**Background**

Households want evenings on the terrace without mosquitoes and without insecticide. We need a small autonomous sonar drone that finds mosquitoes in the air and destroys them, with a base on which it lands and recharges. Nobody steers it, and nobody helps it land.

**Goals**

- Find a flying mosquito up to 8 m from the base, also in the dark.
- Hunt for 3 minutes on one charge, and be ready again within an hour.
- Recharge after any touchdown within 40 mm of the landing place's middle, at any heading.
- Give twice the thrust that hovering needs, to follow a dodging insect.
- Let a person stop the drone by one control on the base.

**Constraints**

- Volume: 5,000 sets a year.
- Drone: at most 45 g, and within 115 × 115 × 45 mm, with everything that sticks out.
- Base: at most 330 × 240 mm on the floor and 30 mm high, without the drone and the supply's plug.
- Supply: an outside 12 V adapter of 12 W, with a 5.5 × 2.1 mm barrel plug.
- Environment: the base stays outdoors in sun and rain. The drone must bear dew, but needn't fly in rain.
- When the drone bumps sideways into a flat wall, its turning parts mustn't touch the wall.
- The user must be able to change the drone's battery by hand, without tools.

**Design reasoning**

## What 45 grams and 8 metres ask for

At the mass limit each of four rotors carries 45 / 4 = 11.3 gf in hover, and 22.5 gf (0.22 N) at double thrust. An echo from 8 m comes back after 16 / 343 = 47 ms, so there are about 21 looks a second. Between two of them an insect at 1 m/s moves 5 cm. The last stretch of a chase therefore needs an ear close to the target.

The drone carries no weapon. A 40 mm propeller at 30,000 rpm has a tip speed of π × 0.04 × 500 = 63 m/s. Air comes through at about 6 m/s, so a blade cuts it every 6 / 1,500 = 4 mm, about a mosquito's length; how many are killed is to be tested. A charged grid or a net would add mass and drag.

## The main choices

| Question | Option | Result |
|---|---|---|
| Rotors within 115 mm | Four open 55 mm propellers | About a quarter less hover power, but bare tips meet the wall |
| | One coaxial pair, 105 mm | 8,660 mm² of disc against 5,030, but it needs actuators to steer |
| | **Four ducted 40 mm propellers** | Steered by speed alone, tips inside rings |
| Hearing | All on the drone | Microphones on a 12.6 mm circle: a beam of some 28°, about 4 m wide at 8 m |
| | **Large array in the base, small one in the nose** | The base searches, the drone closes in |
| Charging | Bare contacts | Wet with dew, and they need insulated zones for any heading |
| | One coil wide enough for 40 mm of error | A 22 mm receiver catches little of its field |
| | **Seven overlapping 70 mm coils** | Only the best placed one is driven |

## Rotors, motors and current

The ducts stand 50 mm apart along and 54 mm across. Their lips are 47 mm wide and their bores 42 mm, which leaves about 1 mm at the blade tips. The outer part of each blade runs inside the 5 mm high ring.

I estimate 0.5 mN m at 30,000 rpm for hovering at 40 g. Thrust and torque rise with speed squared, so 45,000 rpm gives 2.25 times as much: 22.5 gf at 1.1 mN m. An 0802 motor of 19,000 rpm/V gives 60 / (2π × 19,000) = 0.50 mN m per ampere, so I count on 0.7 steady at 1.5 A and 1.5 in bursts at 3 A. It needs no reducer.

Two bronze bushes, 4.2 mm from middle to middle, hold the 1 mm shaft. The rotor's inertia is about 3 × 10⁻⁸ kg m². At 45,000 rpm and a roll of 10 rad/s it loads each bush with 3 × 10⁻⁸ × 4,712 × 10 / 0.0042 = 0.3 N. A clip under the lower bush takes the 0.22 N of thrust.

Hover draws about 3.5 A from the cell, so three minutes take 175 of its 300 mAh. At 45 g the current rises by 1.125^1.5 to 4.2 A, or 210 mAh. Four motors at 3 A draw 12 A, and the cell's 75C rating allows 22 A.

## One frame for ducts, struts and cell

Ducts, struts, motor seats, board posts and the cell's cradle are one polypropylene moulding. Separate rings would need joints that every knock loads. Each seat hangs on five struts of 2.2 × 1.9 mm and a slimmer one that guides the motor's leads. If one main strut carried the whole thrust, 0.22 N × 22 mm on about 0.8 mm³ would give 6 MPa, which polypropylene bears easily.

The cell lies low between the ducts. Its cap stops against the frame, and a latch drops behind it. The flight board floats on silicone grommets, since hovering shakes it at 500 Hz beside its inertial sensor.

## Ears in the base and in the nose

At 40 kHz half a wave is 4.3 mm, which sets the base's microphone pitch. A field of 12 × 32 less four places for supports leaves 380 microphones. Together they gain 10 log 380 = 26 dB over one. The beam is about 3° by 8.5°, so 0.45 by 1.2 m at 8 m.

Each microphone listens through the board and a short horn. One waterproof membrane closes all horns, level with the panel's roof, so that rain runs off. Four emitters stand on a board of their own, to keep their ringing out of the array.

The drone's nose holds one emitter and eight microphones behind a honeycomb grille. A soft boot gives each microphone its own duct.

## Landing anywhere near the middle

The motor seats reach 42 mm from the drone's middle. With 40 mm of landing error they stay 18 mm inside the edge of a 200 mm plate.

Six coils stand 41 mm round a seventh. No point between them is more than 41 / √3 = 24 mm from a coil's axis, and a coil's radius is 35 mm. The receiver sits in a dish under the cell, 1.1 mm above the plate. Plate and housing top must let the field through, so both are plastic. The coils and their ferrite weigh 7 × 7.6 + 22 = 75 g. Six of the control board's ten screws pass through the eyes of the outer coils to carry them.

## Pieces and how they are made

At 5,000 a year, moulds in aluminium pay, and progressive dies don't.

| Piece | Material | Process and what it asks |
|---|---|---|
| Frame | PP | Injection moulded, two halves, no slides |
| Canopy | PA6 | Injection moulded, parted along its spine, two slides |
| Grille | PA6 | Injection moulded, laser-welded into the canopy |
| Housing | ASA | Injection moulded, one slide for the two rear holes |
| Array panel, bottom cover | ASA | Injection moulded, draft along the pull |
| Landing plate | Acrylic | Laser-cut from 2 mm sheet |
| Array cloth | Polyester fabric | Formed over the panel's shape, trimmed |
| Array membrane, gasket, cell pad | ePTFE fabric, foam | Die-cut, flat outlines |
| Sonar boot | Silicone | Pressed in a mould |
| Six circuit boards | FR4 | Etched, reflowed, coated |

Motors, propellers, cell, coils, emitters, plugs, grommets, screws, seal cord and feet are bought.

## Leads, and the way to stop

Three AWG 26 leads run from each motor to a latching 3.6 A plug. The cell's leads pass beside the latch and end in a slack loop, so that its plug can be drawn. Two flat cables join the drone's boards. In the base, a twelve-wire lead serves the array and an eight-wire lead the emitters.

A latching, normally closed switch in the rear wall disables the radio module. Motors braked at once would drop a flying drone, from 3 m at nearly 8 m/s. Yet so the model has it: when the signal ends, the controller sends no commands and the motors brake. The controller must instead let the drone sink slowly, and brake the motors on touchdown, or at once if a rotor jams; this isn't in the model yet.

## Building and servicing

In the base, plate and gasket go on the housing first, then the panel with its array board, screwed from inside. The emitter board, sockets, control board, leads and sealed cover follow from below.

On the drone the motors are screwed to their seats, then come coil, flight board, plugs, processor board and the finished head. Propellers and cell go on last. The cell slides out toward the tail once its latch is lifted and its plug drawn. The head comes off with two screws and a plug. A 1.3 mm gap under each hub takes a fork to lift the propeller.

## Check against the brief

| Target | Verdict |
|---|---|
| Finds mosquitoes at 8 m | To be tested; sonar needs no light |
| 3 minutes of hunting | To be tested; by estimate it takes 58 % of the cell at 40 g and 70 % at 45 g, before the guards' drag |
| Ready within an hour | To be tested: at 45 g, 210 mAh takes 47 minutes at 0.3 A less the drone's own 0.03 A, plus the slow end of the charge |
| Charges within 40 mm | To be tested, as is landing there unaided; I estimate 47 mm, at any heading, since the receiver is round and central |
| Double thrust | To be tested; 22.5 gf a rotor expected without guards, in bursts only, since its 1.1 mN m is above the motor's steady 0.7; what the guards take must come from more speed, within the motor's 1.5 in bursts |
| Stop on the base | Switch fitted; the controller's slow descent is still to be written, and that the drone sinks and then stops its motors when the signal ends is to be tested |
| Drone at most 45 g | To be weighed; budget 40 g without guards |
| Drone's size | Met: about 101 × 101 × 40 mm, with the lead loop |
| Base's size | Met: 296 × 213 × 26 mm, with the switch's button |
| 12 V, 12 W | To be tested: array 6 W, emitters 0.6 W and charger 4.8 W would make 11.4 W before losses and radio, so array and emitters rest while the drone charges, when it can't hunt anyway; that leaves 6.6 W at most before losses and radio |
| Sun, rain and dew | To be tested |
| No blade touches a flat wall | Met: the lips stand outside the tips by 3.5 mm |
| Battery changed by hand | To be tested: no tool is needed as drawn, and lifting the latch by 0.8 mm strains it by 1.5 × 1 × 0.8 / 8.5² = 1.7 %, which polypropylene bears, but the plug's pull is to be measured |
| 5,000 a year | Met for the moulds: 5,000 / 250 = 20 sets a working day, at about a minute a shot; the assembly time is to be worked out |

The model that follows has these weak spots. I accept only the last; the other three hold up its release:

- The propeller's bore is 0.02 mm tight on its shaft. That presses with 2,300 × 0.02 / 1.5 = 31 MPa and stretches the hub at about 35 MPa, more than polycarbonate bears for years. A looser fit would be lost in the moulding's scatter, so propellers are wear parts. A cracked hub can throw its propeller: a test must set how long after its pressing, flown or not, it is changed, and show that the duct's guard catches it.
- Keeping fingers off the blades is missed: the ducts are open above, where insects must enter, and below between the struts, and the model has no guards. Each needs a guard above and below the blades that passes a mosquito but no child's finger, the upper one removable with a tool to change the propeller. The openings are to be found by trial; how the upper guard holds on the narrow lip, and how the lower one clears the motor's leads, is to be worked out. The guards cost mass, flight time and some of the double thrust.
- A stop in flight drops the drone as the model stands. With the controller changed, it leaves the rotors turning until touchdown; how steadily the drone sinks without the base is to be tested.
- It hunts for three minutes and then charges for more than half an hour.

design.py (build123d, millimetres) builds the pieces and their assembly, and ends with product, the parts list, where each made piece names the folder of its shop programs. Its other words: bodies: what moves as one, the first standing still; joins: how the copies of a body hold; joints: a tree, each at 0 in the pose drawn; after: joints that move first; loose: taken away before the rest moves; cables: drawn only; order: each copy with the way it comes from, and how far; show: about six seconds of the product at work; yearly: how many are made in a year; spec: the ratings, loads, sizes and flows of such a product; turn: leaves its place by turning; drives: what moves each axis; balances: it walks, flies, swims or balances. Part 1 of 2:

FILE: design.py
"""Sonar mosquito drone, hovering over its charging and sonar base."""
import functools
import math

from build123d import *


UP = (Align.CENTER, Align.CENTER, Align.MIN)
DOWN = (Align.CENTER, Align.CENTER, Align.MAX)
AHEAD = (Align.MIN, Align.CENTER, Align.CENTER)
CUT = Mode.SUBTRACT
DRAFT = 1

# ---- Drone: x to the nose, y to its left, z = 0 at the lips of the ducts
HOVER_AT, HOVER_TURN = (-108.7, 54, 124.4), (2.8, 15.4, -60.4)
DUCT_X, DUCT_Y = 25, 27
QUARTERS = {"front left": (1, 1), "front right": (1, -1), "rear right": (-1, -1), "rear left": (-1, 1)}
BORE_R, LIP_R, DUCT_H, DUCT_WALL, LIP_ROUND = 21, 23.5, 5, 0.85, 0.5
FLARE_Z, FLARE_R = -2.2, 22.75
STRUT_ANGLES, LEAD_ANGLE = (14, 58, 135, 177, -65), -106  # front left duct; the motor's leads follow the slim inner strut
STRUT_W, STRUT_T, LEAD_STRUT_W, LEAD_STRUT_T = 2.2, 1.9, 1.5, 1.2
STRUT_LEAN, STRUT_BEND, STRUT_DRAFT = 5, 9.5, 10
SEAT_Z, SEAT_R, SEAT_T, SEAT_RIM, SEAT_H = -15.3, 5.6, 1.1, 0.8, 2.1
MOTOR_PCD, MOTOR_SCREW_D, MOTOR_SCREW_L, CLIP_HOLE = 6.6, 1.4, 2.5, 3  # 0802 motor face: three M1.4 on 6.6
POST_R = 18  # 25.5 flight board pattern, set as a diamond
POSTS = [(POST_R, 0), (0, POST_R), (-POST_R, 0), (0, -POST_R)]
POST_D, POST_PILOT, POST_FOOT_D, POST_WEB, DECK_Z, DECK_T = 2.8, 1.1, 4.8, 2.2, -4, 1.4
BAY_HALF, BAY_H, BAY_DRAFT = 21.5, 6, 3
BRIDGE_X, BRIDGE_HALF, BRIDGE_T = 26, 5.6, 1.2
SHOE_X, SHOE_Y, SHOE_LEAD_IN, LEAD_WAY_W, LEAD_WAY_Z = 22.3, 3.4, 0.6, 1.8, -3.8
LATCH_W, LATCH_T, LATCH_CATCH, LATCH_PLAY, LATCH_TAB = 3, 1, 0.8, 0.15, 4  # its ramp rises at 30 degrees
CELL_L, CELL_W, CELL_H, CELL_NOSE, CELL_Z, CELL_PLAY = 60, 11.5, 6.5, 32, -15.2, 0.3
CELL_CAP, CELL_SOCKET, CELL_KEY_W, CELL_PLUG_HEAD = (7, 10.5, 9), (2.8, 7, 3.4), 1.2, (9, 7.8, 4.4)
LEAD_LOOP_R, LEAD_LOOP_LEG, LEAD_LOOP_LEAN = 4, 3, 35  # the slack in the cell's leads, which lets the plug be drawn clear of its socket
PAD_L, PAD_W, PAD_R, PAD_T, PAD_FITTED = 55, 10, 1, 1.5, 1  # foam on the cell, under the shoes
HANGER_X, HANGER_T, RAIL_Y, RAIL_W, RAIL_T = 12.5, 1.6, 7.3, 3.2, 0.9  # the cell's cradle
RX_COIL_D, RX_EYE_D, RX_COIL_T, RX_TAB_W, RX_TAB_ANGLE = 22, 9, 0.9, 2, 55
DISH_H, DISH_FLOOR, DISH_WALL, DISH_PLAY, DRAIN_D = 1.1, 0.8, 1, 0.15, 3
DISH_BARB, DISH_BARB_W, DISH_BARB_H, DISH_SLOT_L = 0.4, 2.4, 1.2, 9
GROMMET_D, GROMMET_NECK, GROMMET_H = 4.8, 3.6, 4.4  # squeezed to the posts' height
FLIGHT_T, FLIGHT_Z, FLIGHT_CLEAR_R, FLIGHT_REACH = 1.0, -3, 23.8, 20.8
MOTOR_SOCKET_X, MOTOR_SOCKET_Y = 2.5, 11.1
CELL_PADS = [(-13.2, 2.3), (-13.2, -2.3), (-14, 0)]  # plus, minus, thermistor
COIL_SOCKET, COIL_PLUG, COIL_SOCKET_AT, COIL_POLE_PITCH = (4.2, 4.3, 1.4), (3, 3.6, 1.1), (12.6, 0), 1.2  # JST ACH
ANTENNA_AT, ANTENNA_WAY = (-8.2, 7), 3.4
FLIGHT_LINK_AT, PROCESSOR_LINK_AT, PROCESSOR_SONAR_AT = (-7.6, 0), (0, -8.2), (6.6, 0)
FLAT_T, FLAT_PLUG_H = 0.15, 0.8  # flat cables on 16-pole BM23 plugs
PROCESSOR_T, PROCESSOR_CLEAR_R, PROCESSOR_HALF, PROCESSOR_TAB = 0.8, 26.5, 11.5, 2
POST_SCREW_D, POST_SCREW_L, POST_SCREW_HEAD = 1.4, 5, 3.5

# Canopy. A shield is (half width, top, shoulder, keel, fullness of the roof, fullness of the belly); a row is its station and its shield.
NOSE_X, NOSE_RAKE, CANOPY_WALL, TAB_T, TAB_Y, WING_Y, TAIL_X = 23.6, 10, 0.8, 0.8, 15.8, 26, -25
BEZEL = (10.4, 23.2, 17.8, -1.5, 0.86, 0.7)
BEZEL_DEPTH, BEZEL_ROUND = 2.6, 0.4
HOOD = [(22, 10.15, 22.8, 17.5, -1.3, 0.84, 0.68), (14, 9.9, 20.6, 15.5, -1.5, 0.68, 0.66), (6, 9.3, 17.4, 13.4, -1.5, 0.54, 0.68), (-1, 8.6, 14.3, 11.3, -1.8, 0.5, 0.72)]
TAIL = [(1, 8.45, 14.75, 11.8, -1.2, 0.45, 0.68), (-9, 6.6, 10.5, 8.6, -1.4, 0.45, 0.8), (-17, 5, 7.5, 6.1, -1.5, 0.45, 0.9), (-22, 4.2, 6, 4.6, -1.5, 0.5, 0.95), (-24.6, 3.3, 5.2, 3.7, -1.2, 0.6, 0.95)]
CHEEK = [(0, [(20, 3), (20, 5), (10, 9.2), (4, 3)]), (14.5, [(18.6, 8.9), (18.6, 9.5), (17.4, 10.15), (15.6, 8.9)])]  # (height, plan) of the facet behind the bezel
BROW, BROW_W, BROW_DEPTH = [(18.6, 16.7), (14, 15), (10.7, 14.4), (7.5, 13.7), (2.5, 12), (0, 11.4)], 0.4, 0.2  # the seam along each side: x and z
HOOD_ROOM = [(23.7, 9.05, 22.1, 17.3, 1.9, 0.84, 0.98), (14, 8.75, 19.7, 15.3, 2.1, 0.68, 0.92), (6, 8.1, 16.2, 13.2, 2.3, 0.52, 0.7),
             (-1, 7.2, 12.95, 10.9, 2.5, 0.45, 0.68), (-9, 5.6, 9.6, 8.3, 2.7, 0.45, 0.7), (-17, 4, 6.6, 5.7, 2.9, 0.45, 0.7),
             (-22.5, 2.9, 5, 4.3, 3.1, 0.5, 0.7)]
FLANK = [(22.8, 0), (22.9, 0.6), (25, 1.3), (27, 2.4), (29.5, 4.3), (32, 6.7), (38, 11.5)]  # (radius about a duct, height)
RIDGE_ROUND, WING_BLEND = 2, 2
FLANK_ROOM = [(24.1, 0), (24.2, 0.2), (25.3, 0.55), (27.4, 1.7), (30, 3.65), (32.5, 6.05), (38, 10.4)]
KEEL_WAY, KEEL_WAY_H = [(20.6, 2.9), (15, 5.4), (11, 7.4), (6, 3.9), (-12, 3.7), (-21, 2.5)], 3.4
GRILLE = (9.6, 22.4, 17.6, 1.1, 0.86, 0.95)
GRILLE_FIELD = (8.75, 21.6, 17.5, 3, 0.9, 0.7)
GRILLE_T, GRILLE_SUNK, GRILLE_BEVEL, HONEYCOMB_PITCH, HONEYCOMB_WEB = 1, 0.1, 12, 1.85, 0.62
SONAR_AXIS, SONAR_DEPTH, SONAR_T = 12.4, 8.65, 0.8
SONAR_OUTLINE = (8.4, 8.5, 4.4, -8.3, 0.68, 0.92)  # about the emitter
EMITTER_D, EMITTER_H, EMITTER_PINS = 9.9, 7.1, 5
NOSE_MICS, NOSE_PORT_R, PORT_D = 8, 6.3, 0.5
BOOT_R, BOOT_BORE, BOOT_SQUEEZE, BOOT_DUCT_D, BOOT_PIP_D, BOOT_PIP_R = 7.55, 9.4, 0.9, 1.3, 1.3, 6.6  # 20 Shore A
BOOT_MOUTH_ARC, BOOT_MOUTH_DEPTH, NOSE_MEMBRANE_D, MEMBRANE_T = 22, 2, 16, 0.2

# Motor 0802, z = 0 at its face
SHAFT_D, SHAFT_TOP, BELL_D, BELL_TOP, BELL_SKIRT, BELL_WALL = 1, 13.4, 10.5, 7.1, 2.3, 0.35
MOTOR_FOOT_T, TUBE_D, TUBE_TOP, BUSH_D, BUSH_H, BUSH_Z = 1.4, 3.8, 5.6, 3, 1, (0.4, 4.6)
SLOTS, MAGNETS, CORE_D, CORE_Z, CORE_H, TOOTH_W = 9, 12, 8.2, 2.9, 2, 0.7
# Propeller. A blade row is (radius, chord across, sweep, pitch angle, thickness).
PROP_D, BLADES, HUB_D, HUB_H, BLADE_Z, BLADE_EDGE, BLADE_CAMBER = 40, 3, 4, 5, 3.1, 0.12, 0.04
HUB_BORE, HUB_GRIP = 0.98, 3  # pressed on until flush with the end of the 1 mm shaft, which leaves room for a fork under the hub
BLADE = [(1.4, 2.4, 0, 30, 0.9), (4, 4, 0.1, 32, 0.7), (8, 6, 0.2, 27, 0.55), (12, 6.6, 0.1, 21, 0.48), (16, 6, -0.3, 17, 0.4), (20.2, 3.2, -1.2, 14, 0.3)]

# ---- Base: z = 0 at the floor
BASE_W, BASE_D, BASE_Z, BASE_TOP, BASE_CORNER = 295, 205, 5, 23, 5
TOP_T, WALL_T, ROOM_CORNERS, LEAD_IN, RIB_T, RIB_H = 2, 2.5, (4, 6), 1, 1.3, 6
PLATE_W, PLATE_T, PLATE_AT = 200, 2, (-42.5, -2.5)
PANEL_W, PANEL_L, PANEL_R, PANEL_TOP, PANEL_AT = 76, 191, 9, 26, (102.5, -2.5)
# The sonar under the panel; places are about the panel's middle
PANEL_WALL, SKIRT_T, CLOTH_T, PANEL_BOSS_D = 1.6, 1.1, 0.4, 4.6
MIC_COLUMNS, MIC_ROWS, MIC_PITCH, ARRAY_Y = 12, 32, 4.3, -11  # half a wave at 40 kHz
POST_CELLS = [(5, 6), (6, 12), (5, 19), (6, 25)]  # column and row of the four posts under the board, which leave 380 microphones
HORN_THROAT, HORN_MOUTH, PING_MOUTH = 1.4, 3.1, 5
PINGERS, PINGER_PITCH, PINGER_Y = 4, 16, -85.4
SIDE_SCREWS = [(x, y) for x in (-30.8, 30.8) for y in (-66, -21, 21, 66)]
END_SCREW_Y = 88.3
MEMBRANE_W, MEMBRANE_L, MEMBRANE_R, MEMBRANE_Y = 60, 152, 3, -15.5
GASKET_W, GASKET_T, GASKET_GAP = 3, 1.5, 0.2  # squeezed to 1 between the panel's roof and the housing
ARRAY_W, ARRAY_FRONT, ARRAY_BACK, ARRAY_TAB, ARRAY_T = 56.4, -80, 85.6, (26.6, 4.6), 2
ARRAY_PIN_D, ARRAY_POST_D, LEDGE_X, TRAY_RIB_H = 2, 2.6, 27.4, 8
FPGA_AT, FPGA_RELIEF = (0, 75), (16, 0.45)  # room in the panel's roof for the capacitors behind it
ARRAY_SOCKET, ARRAY_WAY = (22.6, 74), (7, 22)
PING_BOARD_L, PING_BOARD_Y, PING_BOARD_T, PING_SOCKET, PING_SCREW_L = 26, -79, 1.6, (21, -74.5, 0), 8
# The control board lies under the landing plate and carries the charging coils. A socket is x, y and the way its mouth points.
CONTROL_W, CONTROL_T, CONTROL_Z, CONTROL_INSET, CONTROL_R = 158, 1, 16, 8, 10
CONTROL_SOCKETS = {"supply": (-56, 66, 90), "stop": (56, 66, 90), "array": (-74, 54, 180), "emitters": (-74, -56, 180)}
TX_COIL_D, TX_EYE_D, TX_COIL_T, TX_PITCH, FERRITE_T, FERRITE_RIM, TX_PAD_R, TX_PAD_PITCH = 70, 36, 1.2, 41, 0.3, 1, 75, 3
EYE_SCREW_R, FERRITE_HOLE = 50, 8  # a boss through the eye of each outer coil carries the coils' weight
BOARD_SCREW, BOARD_BOSS_D, BOARD_PILOT, BOARD_HOLE = (2.2, 6.5, 4.2, 1.8), 5, 1.7, 2.9  # the holes allow for shrinkage and heat
COVER_SCREW, COVER_BOSS_D, COVER_PILOT, COVER_BOSS_Z = (2.9, 9.5, 5.5, 2.4), 6, 2.3, 9.8
COVER_SCREWS = [(x, y) for x in (-138, -46, 46, 138) for y in (-93.5, 93.5)]
COVER_T, COVER_PLAY, FLANGE_T, RIM_T, RIM_TOP, PLINTH_W, PLINTH_D = 2, 0.3, 1, 1.5, 9.2, 250, 166
SEAL_D, SEAL_GAP, SEAL_Z = 2.5, 1.7, 7.4  # squeezed between the cover's rim and the housing's wall
FOOT_D, FOOT_H, FOOT_PITCH = 12, 3, (226, 142)
# The 5.5 x 2.1 barrel socket and the stop switch go in from inside, each with a flatted M8 bush in a D-hole; their nuts are outside
JACK_X, STOP_X, JACK_Z, JACK_D, JACK_FLAT, JACK_BUSH_L, JACK_BODY = 2, -87, 15.1, 8, 3.4, 6.5, (11, 10)
JACK_WASHER_D, JACK_WASHER_T, JACK_WASHER_FITTED = 11, 1, 0.8
# Connectors: (poles, pitch, width over the outer poles, thickness, depth of the socket)
MICRO_LOCK_3, PH_2, GH_8, GH_12 = (3, 1.25, 4.25, 4.2, 5.5), (2, 2, 3.9, 4.8, 6), (8, 1.25, 4.5, 4.25, 4.2), (12, 1.25, 4.5, 4.25, 4.2)
PLUG_GRIP = 0.03  # of the friction lock

CEILING = BASE_TOP - TOP_T
ARRAY_Z = PANEL_TOP - CLOTH_T - PANEL_WALL  # the board lies against the panel's roof
MEMBRANE_Z = PANEL_TOP - CLOTH_T - MEMBRANE_T
TRAY_Z = ARRAY_Z - 0.1 - EMITTER_H  # underside of the array's tray
GASKET_INSET = CLOTH_T + SKIRT_T + GASKET_GAP
TRAY_INSET = GASKET_INSET + GASKET_W
CELL_TAIL, CELL_TOP, CAP_TOP = CELL_NOSE - CELL_L, CELL_Z + CELL_H, CELL_Z + CELL_CAP[2]
CELL_MOUTH = (CELL_TAIL - CELL_CAP[0], 0, CELL_Z + CELL_H / 2)
LATCH_TIP, LATCH_TOP = CELL_MOUTH[0] - LATCH_PLAY - LATCH_TAB, CAP_TOP + LATCH_PLAY + LATCH_T
DISH_R, RX_COIL_TOP = RX_COIL_D / 2 + DISH_PLAY, CELL_Z - DISH_H + RX_COIL_T
SPREAD = (BASE_TOP - BASE_Z) * math.tan(math.radians(DRAFT))  # of the housing's walls, at their foot
DUCTS = [(sx * DUCT_X, sy * DUCT_Y) for sx, sy in QUARTERS.values()]
ARRAY_GRID = {(i, k): ((i - (MIC_COLUMNS - 1) / 2) * MIC_PITCH, ARRAY_Y + (k - (MIC_ROWS - 1) / 2) * MIC_PITCH) for i in range(MIC_COLUMNS) for k in range(MIC_ROWS)}
ARRAY_PORTS = [at for cell, at in ARRAY_GRID.items() if cell not in POST_CELLS]
ARRAY_PINS = [(side * ARRAY_W / 2, ARRAY_Y) for side in (1, -1)]
PINGER_PLACES = [((k - (PINGERS - 1) / 2) * PINGER_PITCH, PINGER_Y) for k in range(PINGERS)]
REAR_SCREWS, PING_SCREWS = ([(side * PINGER_PITCH, end * END_SCREW_Y) for side in (1, -1)] for end in (1, -1))


def tan(degrees):
    return math.tan(math.radians(degrees))


def polar(radius, degrees):
    return radius * math.cos(math.radians(degrees)), radius * math.sin(math.radians(degrees))


NOSE_PORTS = [polar(NOSE_PORT_R, (k + 0.5) * 360 / NOSE_MICS) for k in range(NOSE_MICS)]
# Six coils overlap in two layers, and the seventh lies on them in the middle: x, y and height over the ferrite. Each has two pads beside the ferrite.
TX_COILS = [*[(*polar(TX_PITCH, 60 * k), k % 2 * TX_COIL_T) for k in range(6)], (0, 0, 2 * TX_COIL_T)]
TX_PADS = [[tuple(Vector(TX_PAD_R, (first + pole) * TX_PAD_PITCH).rotate(Axis.Z, angle))[:2] for pole in range(2)] for angle, first in (*[(60 * k + 30, -3) for k in range(6)], (270, 2))]
EYE_SCREWS = [polar(EYE_SCREW_R, 60 * k) for k in range(6)]
CONTROL_SCREWS = [(sx * (CONTROL_W / 2 - CONTROL_INSET), sy * (CONTROL_W / 2 - CONTROL_INSET)) for sx, sy in QUARTERS.values()] + EYE_SCREWS


def from_below(places):
    """Places on a board whose parts face the floor, as the pieces above and below it have them."""
    return [(-x, y) for x, y in places]


def drafted(outline, z, height, draft=DRAFT):
    """A prism from an outline at z, up or down by height, that narrows on its way."""
    with BuildPart() as prism:
        with BuildSketch(Plane.XY.offset(z)) as start:
            add(outline)
        extrude(start.sketch, amount=abs(height), dir=(0, 0, math.copysign(1, height)), taper=draft)
    return prism.part


def pin(d, z, height, draft=DRAFT):
    """A round boss or core pin, d across at z, up or down by height, that narrows on its way."""
    ends = d / 2, d / 2 - abs(height) * tan(draft)
    foot = Plane((0, 0, z), z_dir=(0, 0, math.copysign(1, height)))
    return Solid.make_cone(*ends, abs(height), foot) if draft else Solid.make_cylinder(d / 2, abs(height), foot)


def outline(points):
    with BuildSketch() as shape:
        Polygon(*points, align=None)
    face = shape.sketch.face()
    return face if face.normal_at().Z > 0 else -face


def oblong(width, length, at=(0, 0), radius=0):
    with BuildSketch() as shape:
        with Locations(at):
            RectangleRounded(width, length, radius) if radius else Rectangle(width, length)
    return shape.sketch


# ---------------------------------------------------------------- Frame
def bowl_r(z):
    """Radius of a duct's bore, which the inner faces of the struts continue."""
    return BORE_R + (z + DUCT_H) * tan(STRUT_LEAN)


def strut(width, depth):
    """A J-shaped strut along +x, from under the lip down and in to the motor seat."""
    top, sunk = -0.8, 0.3
    nose = (width / 2 - depth * tan(STRUT_DRAFT)) / tan(45 - STRUT_DRAFT / 2)
    cheek_y, cheek_drop = polar(nose, STRUT_DRAFT)
    root = width / 2 + sunk * tan(STRUT_DRAFT)
    with BuildPart() as bar:
        with BuildLine(Plane.XZ) as way:
            FilletPolyline((SEAT_R - SEAT_RIM / 2, SEAT_Z), (bowl_r(SEAT_Z), SEAT_Z), (bowl_r(top), top), radius=STRUT_BEND)
        with BuildSketch(Plane.YZ.offset(SEAT_R - SEAT_RIM / 2)):
            with BuildLine():
                cheek_z = SEAT_Z - depth + nose - cheek_drop
                Polyline((-cheek_y, cheek_z), (-root, SEAT_Z + sunk), (root, SEAT_Z + sunk), (cheek_y, cheek_z))
                ThreePointArc((cheek_y, cheek_z), (0, SEAT_Z - depth), (-cheek_y, cheek_z))
            make_face()
        sweep(path=way.wire())
    return bar.part


def duct_outside():
    """The front left duct about its axis, still filled, with its struts and motor seat."""
    struts, lead_strut = strut(STRUT_W, STRUT_T), strut(LEAD_STRUT_W, LEAD_STRUT_T)
    with BuildPart() as duct:
        with BuildSketch(Plane.XZ):
            with BuildLine():
                waist, under = (bowl_r(FLARE_Z - 0.3) + DUCT_WALL, FLARE_Z - 0.3), (LIP_R - 0.3, -0.96)
                Polyline((LIP_R - LIP_ROUND, 0), (0, 0), (0, -DUCT_H), (BORE_R + DUCT_WALL, -DUCT_H), waist)
                RadiusArc(waist, under, 2)
                ThreePointArc(under, (LIP_R, -LIP_ROUND), (LIP_R - LIP_ROUND, 0))
            make_face()
        revolve(axis=Axis.Z)
        add(pin(2 * SEAT_R, SEAT_Z + 0.5, -SEAT_H - 0.5, 3))
        add([struts.rotate(Axis.Z, angle) for angle in STRUT_ANGLES] + [lead_strut.rotate(Axis.Z, LEAD_ANGLE)])
        add(pin(2 * (SEAT_R - SEAT_RIM), SEAT_Z - SEAT_H, SEAT_H - SEAT_T, 3), mode=CUT)  # recess for the screw heads
    return duct.part


def duct_hollow():
    """The air way of the front left duct, with the holes of its motor seat."""
    with BuildPart() as air_way:
        with BuildSketch(Plane.XZ):
            with BuildLine():
                throat = (bowl_r(FLARE_Z), FLARE_Z)
                FilletPolyline((0, SEAT_Z), (bowl_r(SEAT_Z), SEAT_Z), throat, radius=STRUT_BEND)
                RadiusArc(throat, (FLARE_R, 0.05), 2.8)
                Polyline((FLARE_R, 0.05), (FLARE_R, 2), (0, 2), (0, SEAT_Z))
            make_face()
        revolve(axis=Axis.Z)
        add(pin(CLIP_HOLE, SEAT_Z, -SEAT_T))
        with PolarLocations(MOTOR_PCD / 2, 3, LEAD_ANGLE + 60):
            add(pin(MOTOR_SCREW_D + 0.2, SEAT_Z, -SEAT_T))
    return air_way.part


def four(quarter):
    """A front left shape and its three mirror images."""
    right = quarter.mirror(Plane.XZ)
    return [quarter, right, right.mirror(Plane.YZ), quarter.mirror(Plane.YZ)]


def shoe(x0, x1, y0, y1):
    """A wall that hangs between two ducts and presses on the cell's foam, with a lead-in toward the tail."""
    top, sole = -LIP_ROUND, CELL_TOP + PAD_FITTED
    levels = [(z, (top - z) * tan(DRAFT), lead) for z, lead in ((top, 0), (sole + SHOE_LEAD_IN, 0), (sole, min(SHOE_LEAD_IN, (x1 - x0) / 3)))]
    return lofted([(Plane.XY.offset(z), oblong(x1 - x0 - lead - 2 * inset, y1 - y0 - 2 * inset, ((x0 + lead + x1) / 2, (y0 + y1) / 2))) for z, inset, lead in levels], ruled=True)


def cell_latch():
    """A tongue from the rear bridge that hooks behind the cell's cap; a fingernail lifts its tab."""
    under, catch, low = LATCH_TOP - LATCH_T, LATCH_TIP + LATCH_TAB, CAP_TOP - LATCH_CATCH
    with BuildPart() as latch:
        with BuildSketch(Plane.XZ):
            Polygon((-BRIDGE_X, under), (-BRIDGE_X, LATCH_TOP), (catch - LATCH_TAB / 2, LATCH_TOP), (LATCH_TIP, LATCH_TOP + LATCH_T), (LATCH_TIP, LATCH_TOP),
                    (catch - 0.6, low), (catch, low), (catch, under), align=None)
        extrude(amount=LATCH_W / 2, both=True)
    return latch.part


def dish_barbs():
    """Two barbs on the dish's wall that snap over the receiver coil."""
    tip, back, top = RX_COIL_D / 2 - DISH_BARB, DISH_R + DISH_WALL - 0.15, RX_COIL_TOP + DISH_BARB_H
    with BuildPart() as barb:
        with BuildSketch(Plane.YZ):
            Polygon((tip, RX_COIL_TOP), (back, RX_COIL_TOP), (back - 0.05, top), (DISH_R, top), (tip, RX_COIL_TOP + 0.4), align=None)
        extrude(amount=DISH_BARB_W / 2, both=True)
    return [barb.part, barb.part.mirror(Plane.XZ)]


def dish_slots():
    """A slot in the dish's floor under each barb, which lets the wall spring."""
    floor, spread = CELL_Z - DISH_H - DISH_FLOOR, math.degrees(DISH_SLOT_L / DISH_R)
    angles = [90 + spread * (k / 6 - 0.5) for k in range(7)]
    slot = drafted(outline([polar(DISH_R + 0.1, a) for a in angles] + [polar(DISH_R - 1, a) for a in reversed(angles)]), floor, RX_COIL_TOP - floor, 0)
    return [slot, slot.mirror(Plane.XZ)]


@functools.cache
def frame_outside():
    top = -LIP_ROUND
    ducts = four(duct_outside().translate((DUCT_X, DUCT_Y)))
    with BuildPart() as hanger:  # from a duct's wall down the side of the cell
        for z, y0, y1, t in ((CELL_Z - RAIL_T / 2, RAIL_Y - 1.5, RAIL_Y - 0.1, HANGER_T), (-DUCT_H + 0.5, RAIL_Y - 1.5, RAIL_Y + 2.9, HANGER_T + 0.4), (top, RAIL_Y - 1.5, RAIL_Y + 3.2, HANGER_T + 0.55)):
            with BuildSketch(Plane.XY.offset(z)):
                with Locations((HANGER_X, (y0 + y1) / 2)):
                    Rectangle(t, y1 - y0)
        loft(ruled=True)
    with BuildPart() as frame:
        add(ducts)
        add(shoe(BRIDGE_X - BRIDGE_T / 2, BRIDGE_X + BRIDGE_T / 2, -BRIDGE_HALF, BRIDGE_HALF))
        add(drafted(oblong(BRIDGE_T, 2 * BRIDGE_HALF - 1, (-BRIDGE_X, 0)), top, LEAD_WAY_Z - top))  # the cell's leads pass under it, beside the latch's root
        add(drafted(oblong(BRIDGE_T, 2 * (SHOE_Y - LEAD_WAY_W) + 0.2, (-BRIDGE_X, 0)), top, CAP_TOP + LATCH_PLAY - top))
        add(cell_latch())
        for x0, x1 in ((SHOE_X, BRIDGE_X + BRIDGE_T / 2), (CELL_TAIL - 0.1, -SHOE_X)):  # the cell's cap stops against the rear pair
            add([left := shoe(x0, x1, SHOE_Y, BRIDGE_HALF), left.mirror(Plane.XZ)])
        for side in (1, -1):
            add(drafted(oblong(BRIDGE_X - BAY_HALF - 1, 2 * BRIDGE_HALF - 1, (side * (BRIDGE_X + BAY_HALF + 1) / 2, 0)), top, -RAIL_T))
            add(drafted(oblong(2 * (DUCT_X - BORE_R) - 0.8, 2, (0, side * DUCT_Y)), top, -DUCT_H + 1))
            add(drafted(oblong(POST_WEB, 14, (side * POST_R, 0)), top, DECK_Z - DECK_T - top))
            add(drafted(oblong(12, POST_WEB, (0, side * POST_R)), top, DECK_Z - DECK_T - top))
            add(drafted(oblong(2 * HANGER_X + HANGER_T + 0.2, RAIL_W, (0, side * (RAIL_Y - RAIL_W / 2))), CELL_Z, -RAIL_T, 3))
        add(four(hanger.part))
        with Locations(*POSTS):
            add(pin(POST_FOOT_D, DECK_Z + 0.5, -DECK_T - 0.5))
            add(pin(POST_D + 0.6, 0, DECK_Z))
        add(pin(2 * (DISH_R + DISH_WALL), CELL_Z, -DISH_H - DISH_FLOOR, 3))
        add(dish_barbs())
        add(dish_slots(), mode=CUT)
    return frame.part


def frame_bay(duct_side):
    """The board's bay between the ducts and round its posts, the room over the latch, and the cradle with the coil's dish."""
    (x, y), root = (HANGER_X - HANGER_T / 2 + 0.1, RAIL_Y + 0.2), 0.1 - BRIDGE_X - BRIDGE_T / 2
    round_dish = both_sides([(x, y), *[polar(DISH_R + DISH_WALL + 0.3, angle) for angle in range(65, 120, 10)], (-x, y)])
    latch = cell_latch()
    with BuildPart() as bay:
        add(drafted(oblong(2 * BAY_HALF, 2 * BAY_HALF), DECK_Z, BAY_H, -BAY_DRAFT))
        with Locations(*DUCTS):
            add(duct_side, mode=CUT)
        add(drafted(oblong(2 * HANGER_X + HANGER_T + 1, CELL_W + 2 * CELL_PLAY), CELL_Z, DECK_Z - CELL_Z + 0.5, -DRAFT))
        add(drafted(oblong(root - LATCH_TIP + 1, LATCH_W + 0.1, ((root + LATCH_TIP - 1) / 2, 0)), LATCH_TOP, -LATCH_TOP, -DRAFT))
        add(latch, mode=CUT)
        add(drafted(outline(round_dish), CELL_Z, DECK_Z - CELL_Z + 0.5, -2))
        add(pin(2 * DISH_R, CELL_Z, -DISH_H, 3))
        add(drafted(oblong(2 * DISH_WALL, RX_TAB_W + 0.3, (DISH_R + 0.1, 0)), CELL_Z, RX_COIL_T / 2 - DISH_H - 0.1, 3).rotate(Axis.Z, RX_TAB_ANGLE))  # clocks the coil by its tab
        add(dish_barbs() + dish_slots(), mode=CUT)
        with Locations(*POSTS):
            add(pin(POST_D + 0.05, DECK_Z, -DECK_Z, 0.6), mode=CUT)
            add(pin(POST_PILOT + 0.05, 0, DECK_Z - DECK_T, 0.5))
    return bay.part


def make_frame():
    outside, hollows = frame_outside(), [*four(duct_hollow().translate((DUCT_X, DUCT_Y))), frame_bay(pin(2 * LIP_R, DECK_Z, BAY_H, BAY_DRAFT))]
    with BuildPart() as frame:
        add(outside)
        for hollow in hollows:
            add(hollow, mode=CUT)
        add(pin(DRAIN_D, CELL_Z, -DISH_H - DISH_FLOOR, 0), mode=CUT)  # drains the dish
    return frame.part


# ---------------------------------------------------------------- Canopy and sonar
def station(x):
    """The raked plane that meets the level of the lips at x."""
    ahead, rise = polar(1, NOSE_RAKE)
    return Plane((x, 0, 0), x_dir=(0, 1, 0), z_dir=(ahead, 0, rise))


NOSE = station(NOSE_X)


def shield(half, top, shoulder, keel, roof, belly, inset=0):
    half, rise, drop = half - inset, (top - inset - shoulder) * 4 / 3, (shoulder - keel - inset) * 4 / 3
    with BuildSketch() as shape:
        with BuildLine():
            Bezier((half, shoulder), (roof * half, shoulder + rise), (-roof * half, shoulder + rise), (-half, shoulder))
            Bezier((-half, shoulder), (-belly * half, shoulder - drop), (belly * half, shoulder - drop), (half, shoulder))
        make_face()
    return shape.sketch


def lofted(sections, ruled=False):
    with BuildPart() as body:
        for plane, shape in sections:
            with BuildSketch(plane):
                add(shape)
        loft(ruled=ruled)
    return body.part


def saddle(flank, plan):
    """What stays of a block when each duct's flare runs on up into it."""
    with BuildPart() as flare:
        with BuildSketch(Plane.XZ):
            with BuildLine():
                Polyline(flank[-1], (0, flank[-1][1]), (0, flank[0][1]), flank[0], flank[1])
                Spline(*flank[1:])
            make_face()
        revolve(axis=Axis.Z)
    with BuildPart() as block:
        add(drafted(outline(plan), 0, 8))
        add(four(flare.part.translate((DUCT_X, DUCT_Y))), mode=CUT)
        fillet([edge for edge in block.edges() if all(abs(end.X) < 0.01 for end in edge.vertices())], RIDGE_ROUND)
    return block.part


def both_sides(points):
    return [*points, *[(x, -y) for x, y in reversed(points) if y]]


def brow_seams():
    """The wavy seam under the hood's shoulder, on both sides."""
    bed = lofted([(station(x), shield(half - BROW_DEPTH, *row)) for x, half, *row in HOOD])
    with BuildPart() as seams:
        with BuildSketch(Plane.XZ):
            with BuildLine():
                upper, lower = (Spline(*[(x, z + side * BROW_W / 2) for x, z in BROW], mode=Mode.PRIVATE) for side in (1, -1))
                add([upper, lower])
                for end in (0, 1):
                    Line(upper @ end, lower @ end)
            make_face()
        extrude(amount=BEZEL[0], both=True)
        add(bed, mode=CUT)
    return seams.part


@functools.cache
def canopy_outside():
    hood, tail = (lofted([(station(x), shield(*row)) for x, *row in rows]) for rows in (HOOD, TAIL))
    cheek, seams = lofted([(Plane.XY.offset(z), outline(plan)) for z, plan in CHEEK]), brow_seams()
    bezel = lofted([(station(NOSE_X - depth), shield(*BEZEL, inset)) for depth, inset in ((0, BEZEL_ROUND), (0.9, 0), (BEZEL_DEPTH, 0.12))], ruled=True)
    wings = saddle(FLANK, both_sides([(NOSE_X - 1.5, 0), (NOSE_X - 2.5, WING_Y), (TAIL_X + 1, WING_Y), (TAIL_X, 0)]))
    with BuildPart() as canopy:
        add(hood)
        add(seams, mode=CUT)
        add([tail, bezel])
        split(bisect_by=Plane.XY)
        add(wings)
        add([cheek, cheek.mirror(Plane.XZ)])
        roots = canopy.edges().filter_by_position(Axis.X, -0.5, 0.5).filter_by_position(Axis.Z, 5.5, 7)  # where the wings' ridges meet the hood
        fillet(roots, WING_BLEND)
        for side in (1, -1):  # flats for the screw heads
            add(drafted(oblong(20, 12, (0, side * (TAB_Y + 6))), TAB_T, 4, -20), mode=CUT)
    return canopy.part


@functools.cache
def canopy_nose_room():
    """The room behind the grille, with the grille's rebate and three ribs that seat the sonar board."""
    room = lofted([(station(x), shield(*row)) for x, *row in HOOD_ROOM], ruled=True)
    rebate = lofted([(NOSE.offset(-depth), shield(*GRILLE, depth * tan(GRILLE_BEVEL))) for depth in (-0.3, GRILLE_SUNK + GRILLE_T)])
    seat = lambda back: station(NOSE_X - back).offset(-SONAR_DEPTH - SONAR_T)
    ribs = [lofted([(seat(back), oblong(width + 2 * back * tan(0.7), height + 2 * back * tan(0.7), (x, SONAR_AXIS + y))) for back in (0, 30)])
            for x, y, width, height in ((0, 9, CANOPY_WALL, 4), (6.7, -5, 3.4, CANOPY_WALL - 0.1), (-6.7, -5, 3.4, CANOPY_WALL - 0.1))]
    with BuildPart() as hollow:
        add([room, rebate])
        add(ribs, mode=CUT)
    return hollow.part


@functools.cache
def canopy_board_room():
    """The room over the boards, open below, with the two screw holes."""
    reach = KEEL_WAY[0][0] - 1
    room = saddle(FLANK_ROOM, both_sides([(reach, TAB_Y - 1), (-reach, TAB_Y - 1)]))
    with BuildPart() as hollow:
        add(room)
        add(drafted(outline(both_sides(KEEL_WAY)), 0, KEEL_WAY_H, 2))
        with Locations(POSTS[1], POSTS[3]):
            add(pin(POST_SCREW_D + 0.2, 0, TAB_T))
    return hollow.part


def make_canopy():
    outside, nose_room, board_room = canopy_outside(), canopy_nose_room(), canopy_board_room()
    with BuildPart() as canopy:
        add(outside)
        add(nose_room, mode=CUT)
        add(board_room, mode=CUT)
    return canopy.part


def make_grille():
    """z = 0 at its back."""
    play, cell_r = 0.04, (HONEYCOMB_PITCH - HONEYCOMB_WEB) / 2
    plate = lofted([(Plane.XY.offset(z), shield(*GRILLE, play + (GRILLE_SUNK + GRILLE_T - z) * tan(GRILLE_BEVEL))) for z in (0, GRILLE_T)])
    field, row = shield(*GRILLE_FIELD, cell_r).face(), HONEYCOMB_PITCH * math.sqrt(3) / 2
    cells = [(x, y) for k in range(-6, 7) for i in range(-5, 6) if field.is_inside((x := (i + k % 2 / 2) * HONEYCOMB_PITCH, y := SONAR_AXIS + 0.1 + k * row))]
    with BuildPart() as grille:
        add(plate)
        with BuildSketch():
            with Locations(*cells):
                RegularPolygon(cell_r, 6, major_radius=False, rotation=30)
        extrude(amount=GRILLE_T, taper=-DRAFT, mode=CUT)
    return grille.part


def sonar_outline():
    plain = shield(*SONAR_OUTLINE)
    with BuildSketch() as shape:
        add(plain)
        with Locations((BOOT_PIP_R + 2, 0)):  # notch for the boot's pip
            SlotCenterToCenter(4, BOOT_PIP_D + 0.1, mode=CUT)
    return shape.sketch


def make_sonar_board():
    """Its microphones face the tail and listen through it."""
    return bare_board(sonar_outline(), SONAR_T, [(PORT_D, NOSE_PORTS)])


def make_sonar_boot():
    """Sleeve of the emitter and gasket of the microphones, with a sound duct for each, at its free length; z = 0 at its face on the board."""
    length = SONAR_DEPTH - GRILLE_SUNK - GRILLE_T - MEMBRANE_T + BOOT_SQUEEZE
    with BuildPart() as boot:
        with BuildSketch():
            Circle(BOOT_R)
            Circle(BOOT_BORE / 2, mode=CUT)  # stretched over the emitter
            with Locations(*NOSE_PORTS):
                Circle(BOOT_DUCT_D / 2, mode=CUT)
        extrude(amount=length)
        with BuildSketch(Plane.XY.offset(length)):  # each duct's mouth spans two cells of the honeycomb
            with PolarLocations(0, NOSE_MICS, 180 / NOSE_MICS):
                SlotArc(Edge.make_circle(NOSE_PORT_R, start_angle=-BOOT_MOUTH_ARC / 2, end_angle=BOOT_MOUTH_ARC / 2), BOOT_DUCT_D + 0.1)
        extrude(amount=-BOOT_MOUTH_DEPTH, mode=CUT)
        with Locations((-BOOT_PIP_R, 0)):  # clocks it on the board
            Cylinder(BOOT_PIP_D / 2, SONAR_T - 0.1, align=DOWN)
    return boot.part


def make_nose_membrane():
    with BuildPart() as membrane:
        Cylinder(NOSE_MEMBRANE_D / 2, MEMBRANE_T, align=DOWN)
    return membrane.part


def make_emitter():
    with BuildPart() as can:
        Cylinder(EMITTER_D / 2, EMITTER_H, align=UP)
        chamfer(can.edges().sort_by(Axis.Z)[-1], 0.4)
        with Locations((0, 0, EMITTER_H)):
            Cylinder(EMITTER_D / 2 - 1.2, 1.2, align=DOWN, mode=CUT)
        with Locations((0, 0, EMITTER_H - 1.2)):  # radiating cone
            Cone(0.8, EMITTER_D / 2 - 1.7, 0.9, align=UP)
    return can.part


# ---------------------------------------------------------------- Boards, cell and charging coil of the drone
def flight_outline():
    with BuildSketch() as shape:
        Rectangle(2 * FLIGHT_REACH, 2 * FLIGHT_REACH)
        with Locations(*DUCTS):
            Circle(FLIGHT_CLEAR_R, mode=CUT)
        fillet(shape.vertices(), 1)
    return shape.sketch


def processor_outline():
    with BuildSketch() as shape:
        Rectangle(2 * POST_R, 2 * PROCESSOR_HALF)
        with Locations(*DUCTS):
            Circle(PROCESSOR_CLEAR_R, mode=CUT)
        SlotCenterToCenter(2 * POST_R, 2 * PROCESSOR_TAB)
        fillet([v for v in shape.vertices() if abs(v.Y) > PROCESSOR_HALF - 0.1], 1)
        with Locations(ANTENNA_AT):
            Circle(ANTENNA_WAY / 2, mode=CUT)
    return shape.sketch


def bare_board(shape, thickness, holes):
    with BuildPart() as board:
        with BuildSketch():
            add(shape)
            for d, places in holes:
                with Locations(*places):
                    Circle(d / 2, mode=CUT)
        extrude(amount=thickness)
    return board.part


def make_flight_board():
    return bare_board(flight_outline(), FLIGHT_T, [(GROMMET_NECK, POSTS)])


def make_processor_board():
    return bare_board(processor_outline(), PROCESSOR_T, [(POST_SCREW_D + 0.2, POSTS[::2])])


def make_grommet():
    with BuildPart() as grommet:
        Cylinder(GROMMET_D / 2, GROMMET_H, align=UP)
        fillet(grommet.edges().filter_by(GeomType.CIRCLE), 0.5)
        with BuildSketch(Plane.XY.offset(FLIGHT_Z - DECK_Z)):
            Circle(GROMMET_D)
            Circle(GROMMET_NECK / 2, mode=CUT)
        extrude(amount=FLIGHT_T, mode=CUT)
        Cylinder(POST_D / 2, GROMMET_H, align=UP, mode=CUT)
    return grommet.part


def make_cell():
    """x = 0 at the tail of the pouch."""
    with BuildPart() as cell:
        Box(CELL_L, CELL_W, CELL_H, align=(Align.MIN, Align.CENTER, Align.MIN))
        fillet(cell.edges().filter_by(Axis.X), 0.8)
        chamfer(cell.faces().sort_by(Axis.X)[-1].edges(), 0.5)
    return cell.part


def make_cell_cap():
    """Holds the cell's protection and its keyed socket, and stands above the pouch as its stop; x = 0 at the socket's mouth."""
    with BuildPart() as cap:
        with Locations((0, 0, (CELL_CAP[2] - CELL_H) / 2)):
            Box(*CELL_CAP, align=AHEAD)
        Box(*CELL_SOCKET, align=AHEAD, mode=CUT)
        with Locations((0, 0, CELL_SOCKET[2] / 2)):
            Box(CELL_SOCKET[0], CELL_KEY_W + 0.2, 1.2, align=AHEAD, mode=CUT)
    return cap.part


def make_cell_plug():
    """Its head reaches aft of the struts, with a hollow on each side for finger and thumb; x = 0 at the socket's mouth."""
    depth, width, height = CELL_SOCKET
    with BuildPart() as plug:
        Box(depth - 0.1, width + PLUG_GRIP, height, align=AHEAD)
        chamfer(plug.faces().sort_by(Axis.X)[-1].edges(), 0.3)
        with Locations((0, 0, height / 2)):
            Box(depth - 0.5, CELL_KEY_W, 1, align=AHEAD)
        with Locations((-CELL_PLUG_HEAD[0], 0, 0)):
            Box(*CELL_PLUG_HEAD, align=AHEAD)
        with Locations(*[(3.5 - CELL_PLUG_HEAD[0], side * (CELL_PLUG_HEAD[1] / 2 + 5.5)) for side in (1, -1)]):
            Cylinder(6, CELL_PLUG_HEAD[2], mode=CUT)
    return plug.part


def make_cell_pad():
    with BuildPart() as pad:
        with BuildSketch():
            RectangleRounded(PAD_L, PAD_W, PAD_R)
        extrude(amount=PAD_T)
    return pad.part


def make_receiver_coil():
    """Its leads leave by the ferrite's tab, toward +x."""
    with BuildPart() as coil:
        with BuildSketch():
            Circle(RX_COIL_D / 2)
            Rectangle(RX_COIL_D / 2 + DISH_WALL, RX_TAB_W, align=(Align.MIN, Align.CENTER))
        extrude(amount=RX_COIL_T / 2)
        with BuildSketch(Plane.XY.offset(RX_COIL_T / 2)):
            Circle(RX_COIL_D / 2 - 0.3)
            Circle(RX_EYE_D / 2, mode=CUT)
        extrude(amount=RX_COIL_T / 2)
    return coil.part


COIL_PLUG_AT = (0, (COIL_SOCKET[1] - COIL_PLUG[1]) / 2, COIL_SOCKET[2])


def make_coil_socket():
    """A flat socket that takes its plug from above, with the leads toward +y."""
    with BuildPart() as shell:
        Box(*COIL_SOCKET, align=UP)
        with Locations(COIL_PLUG_AT):
            Box(*COIL_PLUG, align=DOWN, mode=CUT)
    return shell.part


def make_coil_plug():
    with BuildPart() as body:
        with Locations(COIL_PLUG_AT):
            Box(COIL_PLUG[0] + PLUG_GRIP, *COIL_PLUG[1:], align=DOWN)
        chamfer(body.faces().sort_by(Axis.Z)[0].edges(), 0.3)
    return body.part


def socket(poles, pitch, over, thickness, depth):
    """A keyed wire-to-board socket, its mouth toward +z, its poles along x."""
    width = (poles - 1) * pitch + over
    with BuildPart() as shell:
        Box(width, thickness, depth, align=UP)
        with Locations((0, 0, 1)):
            Box(width - 1, thickness - 1, depth, align=UP, mode=CUT)
            with Locations((0, thickness / 2)):
                Box(pitch, 1.2, depth, align=UP, mode=CUT)
    return shell.part


def plug(poles, pitch, over, thickness, depth):
    width = (poles - 1) * pitch + over
    with BuildPart() as body:
        with Locations((0, 0, 1)):
            Box(width - 1 + PLUG_GRIP, thickness - 1, depth - 1, align=UP)
            chamfer(body.faces().sort_by(Axis.Z)[0].edges(), 0.3)
        with Locations((0, thickness / 2 - 0.4, 1.5)):
            Box(pitch - 0.1, 0.6, depth - 1.5, align=UP)
        with Locations((0, 0, depth)):
            Box(width - 0.2, thickness - 0.6, 1, align=UP)
    return body.part


# ---------------------------------------------------------------- Motor and propeller
def make_motor_base():
    """Its leads leave toward +x, between two of the three lugs."""
    with BuildPart() as base:
        with BuildSketch():
            Circle(2.6)
            with PolarLocations(MOTOR_PCD / 4, 3, 60):
                SlotCenterToCenter(MOTOR_PCD / 2, 2.7)
            with PolarLocations(MOTOR_PCD / 2, 3, 60):
                Circle(MOTOR_SCREW_D / 2, mode=CUT)
        extrude(amount=MOTOR_FOOT_T)
        Cylinder(TUBE_D / 2, TUBE_TOP, align=UP)
        Cylinder(BUSH_D / 2 - 0.4, TUBE_TOP, align=UP, mode=CUT)  # the shoulder keeps the bearings apart
        Cylinder(BUSH_D / 2, BUSH_Z[0] + BUSH_H, align=UP, mode=CUT)
        with Locations((0, 0, BUSH_Z[1])):
            Cylinder(BUSH_D / 2, BUSH_H, align=UP, mode=CUT)
    return base.part


def make_motor_stator():
    with BuildPart() as core:
        with BuildSketch(Plane.XY.offset(CORE_Z)):
            Circle(CORE_D / 2)
            Circle(CORE_D / 2 - 0.35, mode=CUT)
            with PolarLocations(CORE_D / 2, SLOTS, 180 / SLOTS):
                Rectangle(1.2, 0.6, mode=CUT)
            with PolarLocations(CORE_D / 2 - 1.1, SLOTS):
                Rectangle(1.9, TOOTH_W)
            Circle(TUBE_D / 2 + 0.5)
            Circle(TUBE_D / 2, mode=CUT)
        extrude(amount=CORE_H)
    return core.part


def make_motor_winding():
    inner, length, end_turn = TUBE_D / 2 + 0.52, 1.2, 0.55
    with BuildPart() as coil:
        with BuildSketch(Plane.YZ.offset(inner)):
            with Locations((0, CORE_Z + CORE_H / 2)):
                RectangleRounded(TOOTH_W + 0.9, CORE_H + 2 * end_turn, 0.6)
                Rectangle(TOOTH_W, CORE_H, mode=CUT)
        extrude(amount=length)
    with BuildPart() as winding:
        with BuildSketch(Plane.XY.offset(CORE_Z - end_turn - 0.3)):  # the wires from coil to coil
            Circle(inner + 0.5)
            Circle(inner - 0.2, mode=CUT)
        extrude(amount=0.5)
        with PolarLocations(0, SLOTS):
            add(coil.part)
    return winding.part


def ring(outer, inner, z, height):
    with BuildPart() as part:
        with BuildSketch(Plane.XY.offset(z)):
            Circle(outer / 2)
            Circle(inner / 2, mode=CUT)
        extrude(amount=height)
    return part.part


def make_motor_bearing():
    return ring(BUSH_D, SHAFT_D + 0.03, 0, BUSH_H)


def make_motor_clip():
    return ring(2.2, SHAFT_D - 0.3, BUSH_Z[0] - 0.3, 0.25)


def make_motor_shaft():
    groove = ring(2 * SHAFT_D, SHAFT_D - 0.3, BUSH_Z[0] - 0.3, 0.25)
    with BuildPart() as shaft:
        with Locations((0, 0, -0.3)):
            Cylinder(SHAFT_D / 2, SHAFT_TOP + 0.3, align=UP)
        chamfer(shaft.edges().sort_by(Axis.Z)[-1], 0.2)
        add(groove, mode=CUT)
    return shaft.part


def make_motor_bell():
    r, roof = BELL_D / 2, BELL_TOP - 0.9
    with BuildPart() as bell:
        with BuildSketch(Plane.XZ):
            Polygon((r, BELL_SKIRT), (r, BELL_TOP - 0.5), (r - 0.6, BELL_TOP), (SHAFT_D / 2, BELL_TOP), (SHAFT_D / 2, TUBE_TOP + 0.05), (1.1, TUBE_TOP + 0.05),
                    (1.4, roof), (r - BELL_WALL, roof), (r - BELL_WALL, BELL_SKIRT), align=None)
        revolve(axis=Axis.Z)
        with BuildSketch(Plane.XY.offset(roof)):  # cooling windows
            with PolarLocations(3.2, 5):
                SlotOverall(2.9, 1.9, rotation=90)
        extrude(amount=1, mode=CUT)
    return bell.part


def make_motor_magnets():
    with BuildPart() as magnets:
        with BuildSketch(Plane.XY.offset(CORE_Z - 0.3)):
            Circle(BELL_D / 2 - BELL_WALL)
            Circle(CORE_D / 2 + 0.15, mode=CUT)
            with PolarLocations(CORE_D / 2 + 0.15, MAGNETS):
                Rectangle(0.9, 0.4, mode=CUT)
        extrude(amount=CORE_H + 0.6)
    return magnets.part

def aerofoil(chord, sweep, angle, thickness):
    """A cambered section with a round nose toward +x, thickest a third behind it, and a fine trailing edge."""
    at = lambda along, lift: (sweep + along * chord, BLADE_Z + along * chord * tan(angle) + lift)
    arch, edge = BLADE_CAMBER * chord * 4 / 3, BLADE_EDGE / 2
    with BuildSketch() as foil:
        with BuildLine():
            for side in (1, -1):
                Bezier(at(0.5, 0), at(0.5, side * thickness / 2), at(0.2, 1.4 * arch + side * 0.75 * thickness), at(-0.15, arch + side * thickness / 3), at(-0.5, side * edge))
            Line(at(-0.5, edge), at(-0.5, -edge))
        make_face()
    return foil.sketch


def propeller_hub():
    with BuildPart() as hub:
        Cylinder(HUB_D / 2, HUB_H, align=UP)
        chamfer(hub.edges().sort_by(Axis.Z)[-1], 0.3)
        Cylinder(HUB_BORE / 2, HUB_H, align=UP, mode=CUT)
        Cone(HUB_BORE / 2 + 0.3, HUB_BORE / 2, HUB_H - HUB_GRIP, align=UP, mode=CUT)
    return hub.part


@functools.cache
def make_propeller_ccw():
    wing, hub = lofted([(Plane.YZ.offset(r), aerofoil(*row)) for r, *row in BLADE]), propeller_hub()
    with BuildPart() as blade:
        add(wing)
        Cylinder(PROP_D / 2, HUB_H + 2, align=UP, mode=Mode.INTERSECT)
    with BuildPart() as propeller:
        add(hub)
        with PolarLocations(0, BLADES):
            add(blade.part)
    return propeller.part


def make_propeller_cw():
    other_hand = make_propeller_ccw()
    with BuildPart() as propeller:
        add(other_hand)
        mirror(about=Plane.XZ, mode=Mode.REPLACE)
    return propeller.part


def screw(d, length, head_d, head_h, point=0.8):
    """A cross-recessed screw, its head on z = 0."""
    with BuildPart() as part:
        Cylinder(head_d / 2, head_h, align=UP)
        chamfer(part.edges().sort_by(Axis.Z)[-1], head_h * 0.38)
        Cylinder(d / 2, length * (1 - point * d / length), align=DOWN)
        with Locations((0, 0, point * d - length)):
            Cone(d * (0.5 - point / 2), d / 2, point * d, align=DOWN)
        with Locations((0, 0, head_h)), PolarLocations(0, 2, angular_range=180):
            Box(d, d / 4, head_h * 0.7, align=DOWN, mode=CUT)
    return part.part


# ---------------------------------------------------------------- Base
def base_plan(inset=0):
    x, y, corner = BASE_W / 2 - inset, BASE_D / 2 - inset, max(BASE_CORNER - inset * (1 - tan(22.5)), 1)
    return outline([(-x, -y), (x, -y), (x, y - corner), (x - corner, y), (corner - x, y), (-x, y - corner)])


def room_plan(inset=0):
    """The inside of the housing at its foot, less inset all round."""
    with BuildSketch() as shape:
        Rectangle(*(size - 2 * (WALL_T - SPREAD + inset) for size in (BASE_W, BASE_D)))
        for end, radius in zip((0, -1), ROOM_CORNERS):
            fillet(shape.vertices().group_by(Axis.Y)[end], radius - inset)
    return shape.sketch


def panel_plan(inset=0, at=(0, 0)):
    return oblong(PANEL_W - 2 * inset, PANEL_L - 2 * inset, at, PANEL_R - inset)


def flatted(play=0):
    """The section of an M8 bush, its flat toward +x."""
    with BuildSketch() as shape:
        Circle(JACK_D / 2 + play)
        with Locations((JACK_FLAT + play, 0)):
            Rectangle(JACK_D, JACK_D, align=(Align.MIN, Align.CENTER), mode=CUT)
    return shape.sketch


def rear_holes(length):
    """The D-holes of the power socket and the stop switch."""
    hole = flatted(0.1)
    with BuildPart() as holes:
        with BuildSketch(Plane.XZ.offset(WALL_T + 0.2 - BASE_D / 2)):
            with Locations((JACK_X, JACK_Z), (STOP_X, JACK_Z)):
                add(hole)
        extrude(amount=-length)
    return holes.part


def array_tray():
    """The sunk floor under the array panel, about the panel's middle. Two ledges and four posts carry the array board, and ribs carry the posts."""
    floor, seat, posts = TRAY_Z + TOP_T, ARRAY_Z - ARRAY_T, from_below([ARRAY_GRID[cell] for cell in POST_CELLS])
    keel_front = PING_BOARD_Y + PING_BOARD_L / 2 + 1
    ribs = [oblong(PANEL_W - 2 * TRAY_INSET, RIB_T, (0, y)) for _, y in posts] + [oblong(RIB_T, ARRAY_BACK - keel_front, (0, (ARRAY_BACK + keel_front) / 2))]
    with BuildPart() as tray:
        add(drafted(panel_plan(TRAY_INSET - TOP_T), CEILING, TRAY_Z - CEILING))
        add(drafted(panel_plan(TRAY_INSET), BASE_TOP, floor - BASE_TOP), mode=CUT)
        for side in (1, -1):
            add(drafted(oblong(RIB_T, ARRAY_BACK - ARRAY_FRONT - 2, (side * LEDGE_X, (ARRAY_BACK + ARRAY_FRONT) / 2)), floor, seat - floor))
        with Locations(*posts):
            add(pin(ARRAY_POST_D, floor, seat - floor))
        for rib in ribs:
            add(drafted(rib, TRAY_Z, -TRAY_RIB_H, 0.7))
        add(drafted(oblong(*ARRAY_WAY, *from_below([ARRAY_SOCKET]), 1), floor, -TOP_T), mode=CUT)  # way for the array's plug
        with Locations(*PINGER_PLACES):
            add(pin(EMITTER_D + 0.5, floor, -TOP_T), mode=CUT)
        with Locations(*SIDE_SCREWS, *REAR_SCREWS, *PING_SCREWS):
            add(pin(BOARD_SCREW[0] + 0.4, floor, -TOP_T), mode=CUT)
    return tray.part


def make_housing():
    left, right, back = -BASE_W / 2 + WALL_T / 2, PLATE_AT[0] + PLATE_W / 2 - 4, BASE_D / 2 - WALL_T / 2
    beside, before = (v - CONTROL_W / 2 - 2 for v in PLATE_AT)  # the ribs go round the control board
    ribs = [oblong(RIB_T, 2 * back, (x, 0)) for x in (beside, right)] + [oblong(right - left, RIB_T, ((right + left) / 2, before))]
    ribs += [oblong(beside - left, RIB_T, ((beside + left) / 2, y)) for y in (-35, 0, 35)]
    ribs += [oblong(RIB_T, back - abs(y) - 2, (x, math.copysign((back + abs(y) + 2) / 2, y))) for x, y in COVER_SCREWS]
    control_screws = [(PLATE_AT[0] + x, PLATE_AT[1] + y) for x, y in CONTROL_SCREWS]
    tray, holes = array_tray(), rear_holes(WALL_T + 1)
    with BuildPart() as housing:
        add(drafted(base_plan(-SPREAD), BASE_Z, BASE_TOP - BASE_Z))
        add(drafted(room_plan(), BASE_Z, CEILING - BASE_Z), mode=CUT)
        add(drafted(room_plan(-LEAD_IN), BASE_Z, LEAD_IN + 0.5, 40), mode=CUT)  # lead-in for the cover's seal
        with Locations(PANEL_AT):
            add(drafted(panel_plan(TRAY_INSET), BASE_TOP, -TOP_T), mode=CUT)
            add(tray)
        for rib in ribs:
            add(drafted(rib, CEILING, -RIB_H, 0.7))
        with Locations(*COVER_SCREWS):
            add(pin(COVER_BOSS_D + 0.3, CEILING, COVER_BOSS_Z - CEILING))
            add(pin(COVER_PILOT, COVER_BOSS_Z, CEILING - COVER_BOSS_Z, 0.5), mode=CUT)
        with Locations(*control_screws):
            add(pin(BOARD_BOSS_D, CEILING, CONTROL_Z - CEILING))
            add(pin(BOARD_PILOT, CONTROL_Z, BOARD_SCREW[1] - CONTROL_T + 0.5, 0.5), mode=CUT)
        add(holes, mode=CUT)
    return housing.part


def make_cover():
    """Bottom cover with its recessed plinth."""
    top, sunk, well_top = BASE_Z + COVER_T, BASE_Z - FOOT_H, COVER_BOSS_Z - COVER_T
    with BuildPart() as cover:
        add(drafted(room_plan(COVER_PLAY), BASE_Z + FLANGE_T, -FLANGE_T))  # the flange and the rim carry the seal
        add(drafted(room_plan(SEAL_GAP), BASE_Z, RIM_TOP - BASE_Z))
        add(drafted(room_plan(SEAL_GAP + RIM_T), top, RIM_TOP - top, -DRAFT), mode=CUT)
        add(drafted(oblong(PLINTH_W, PLINTH_D, radius=10), BASE_Z, -sunk, 10))
        add(drafted(oblong(PLINTH_W - 2 * COVER_T + 1, PLINTH_D - 2 * COVER_T + 1, radius=8.5), top, -sunk, 10), mode=CUT)
        for rib in [oblong(RIB_T, PLINTH_D - 2, (x, 0)) for x in (-95, -65, 50)] + [oblong(PLINTH_W - 2, RIB_T, (0, y)) for y in (-55, -20)]:
            add(drafted(rib, top - sunk, sunk - 0.5))
        with Locations(*COVER_SCREWS):
            add(pin(COVER_SCREW[2] + 3.6, top, COVER_BOSS_Z - top, 3))
            add(pin(COVER_SCREW[2] + 0.8, BASE_Z, well_top - BASE_Z, 3), mode=CUT)
            add(pin(COVER_SCREW[0] + 0.4, well_top, COVER_T), mode=CUT)
    return cover.part


def make_cover_seal():
    """z = 0 in the middle of the cord."""
    way = room_plan(SEAL_GAP / 2 + (SEAL_Z - BASE_Z) * tan(DRAFT)).face().outer_wire()
    with BuildPart() as cord:
        with BuildSketch(Plane(way @ 0, z_dir=way % 0)):
            Circle(SEAL_D / 2)
        sweep(path=way)
    return cord.part


def make_landing_plate():
    with BuildPart() as plate:
        Box(PLATE_W, PLATE_W, PLATE_T, align=UP)
    return plate.part


def panel_body(inset):
    """The outside of the array panel, less inset all round."""
    with BuildPart() as body:
        add(drafted(panel_plan(inset), BASE_TOP, PANEL_TOP - inset - BASE_TOP))
        fillet(body.faces().sort_by(Axis.Z)[-1].edges(), 0.9 - inset)
    return body.part


def membrane_plan(grown=0):
    return oblong(MEMBRANE_W + 2 * grown, MEMBRANE_L + 2 * grown, (0, MEMBRANE_Y), MEMBRANE_R + grown)
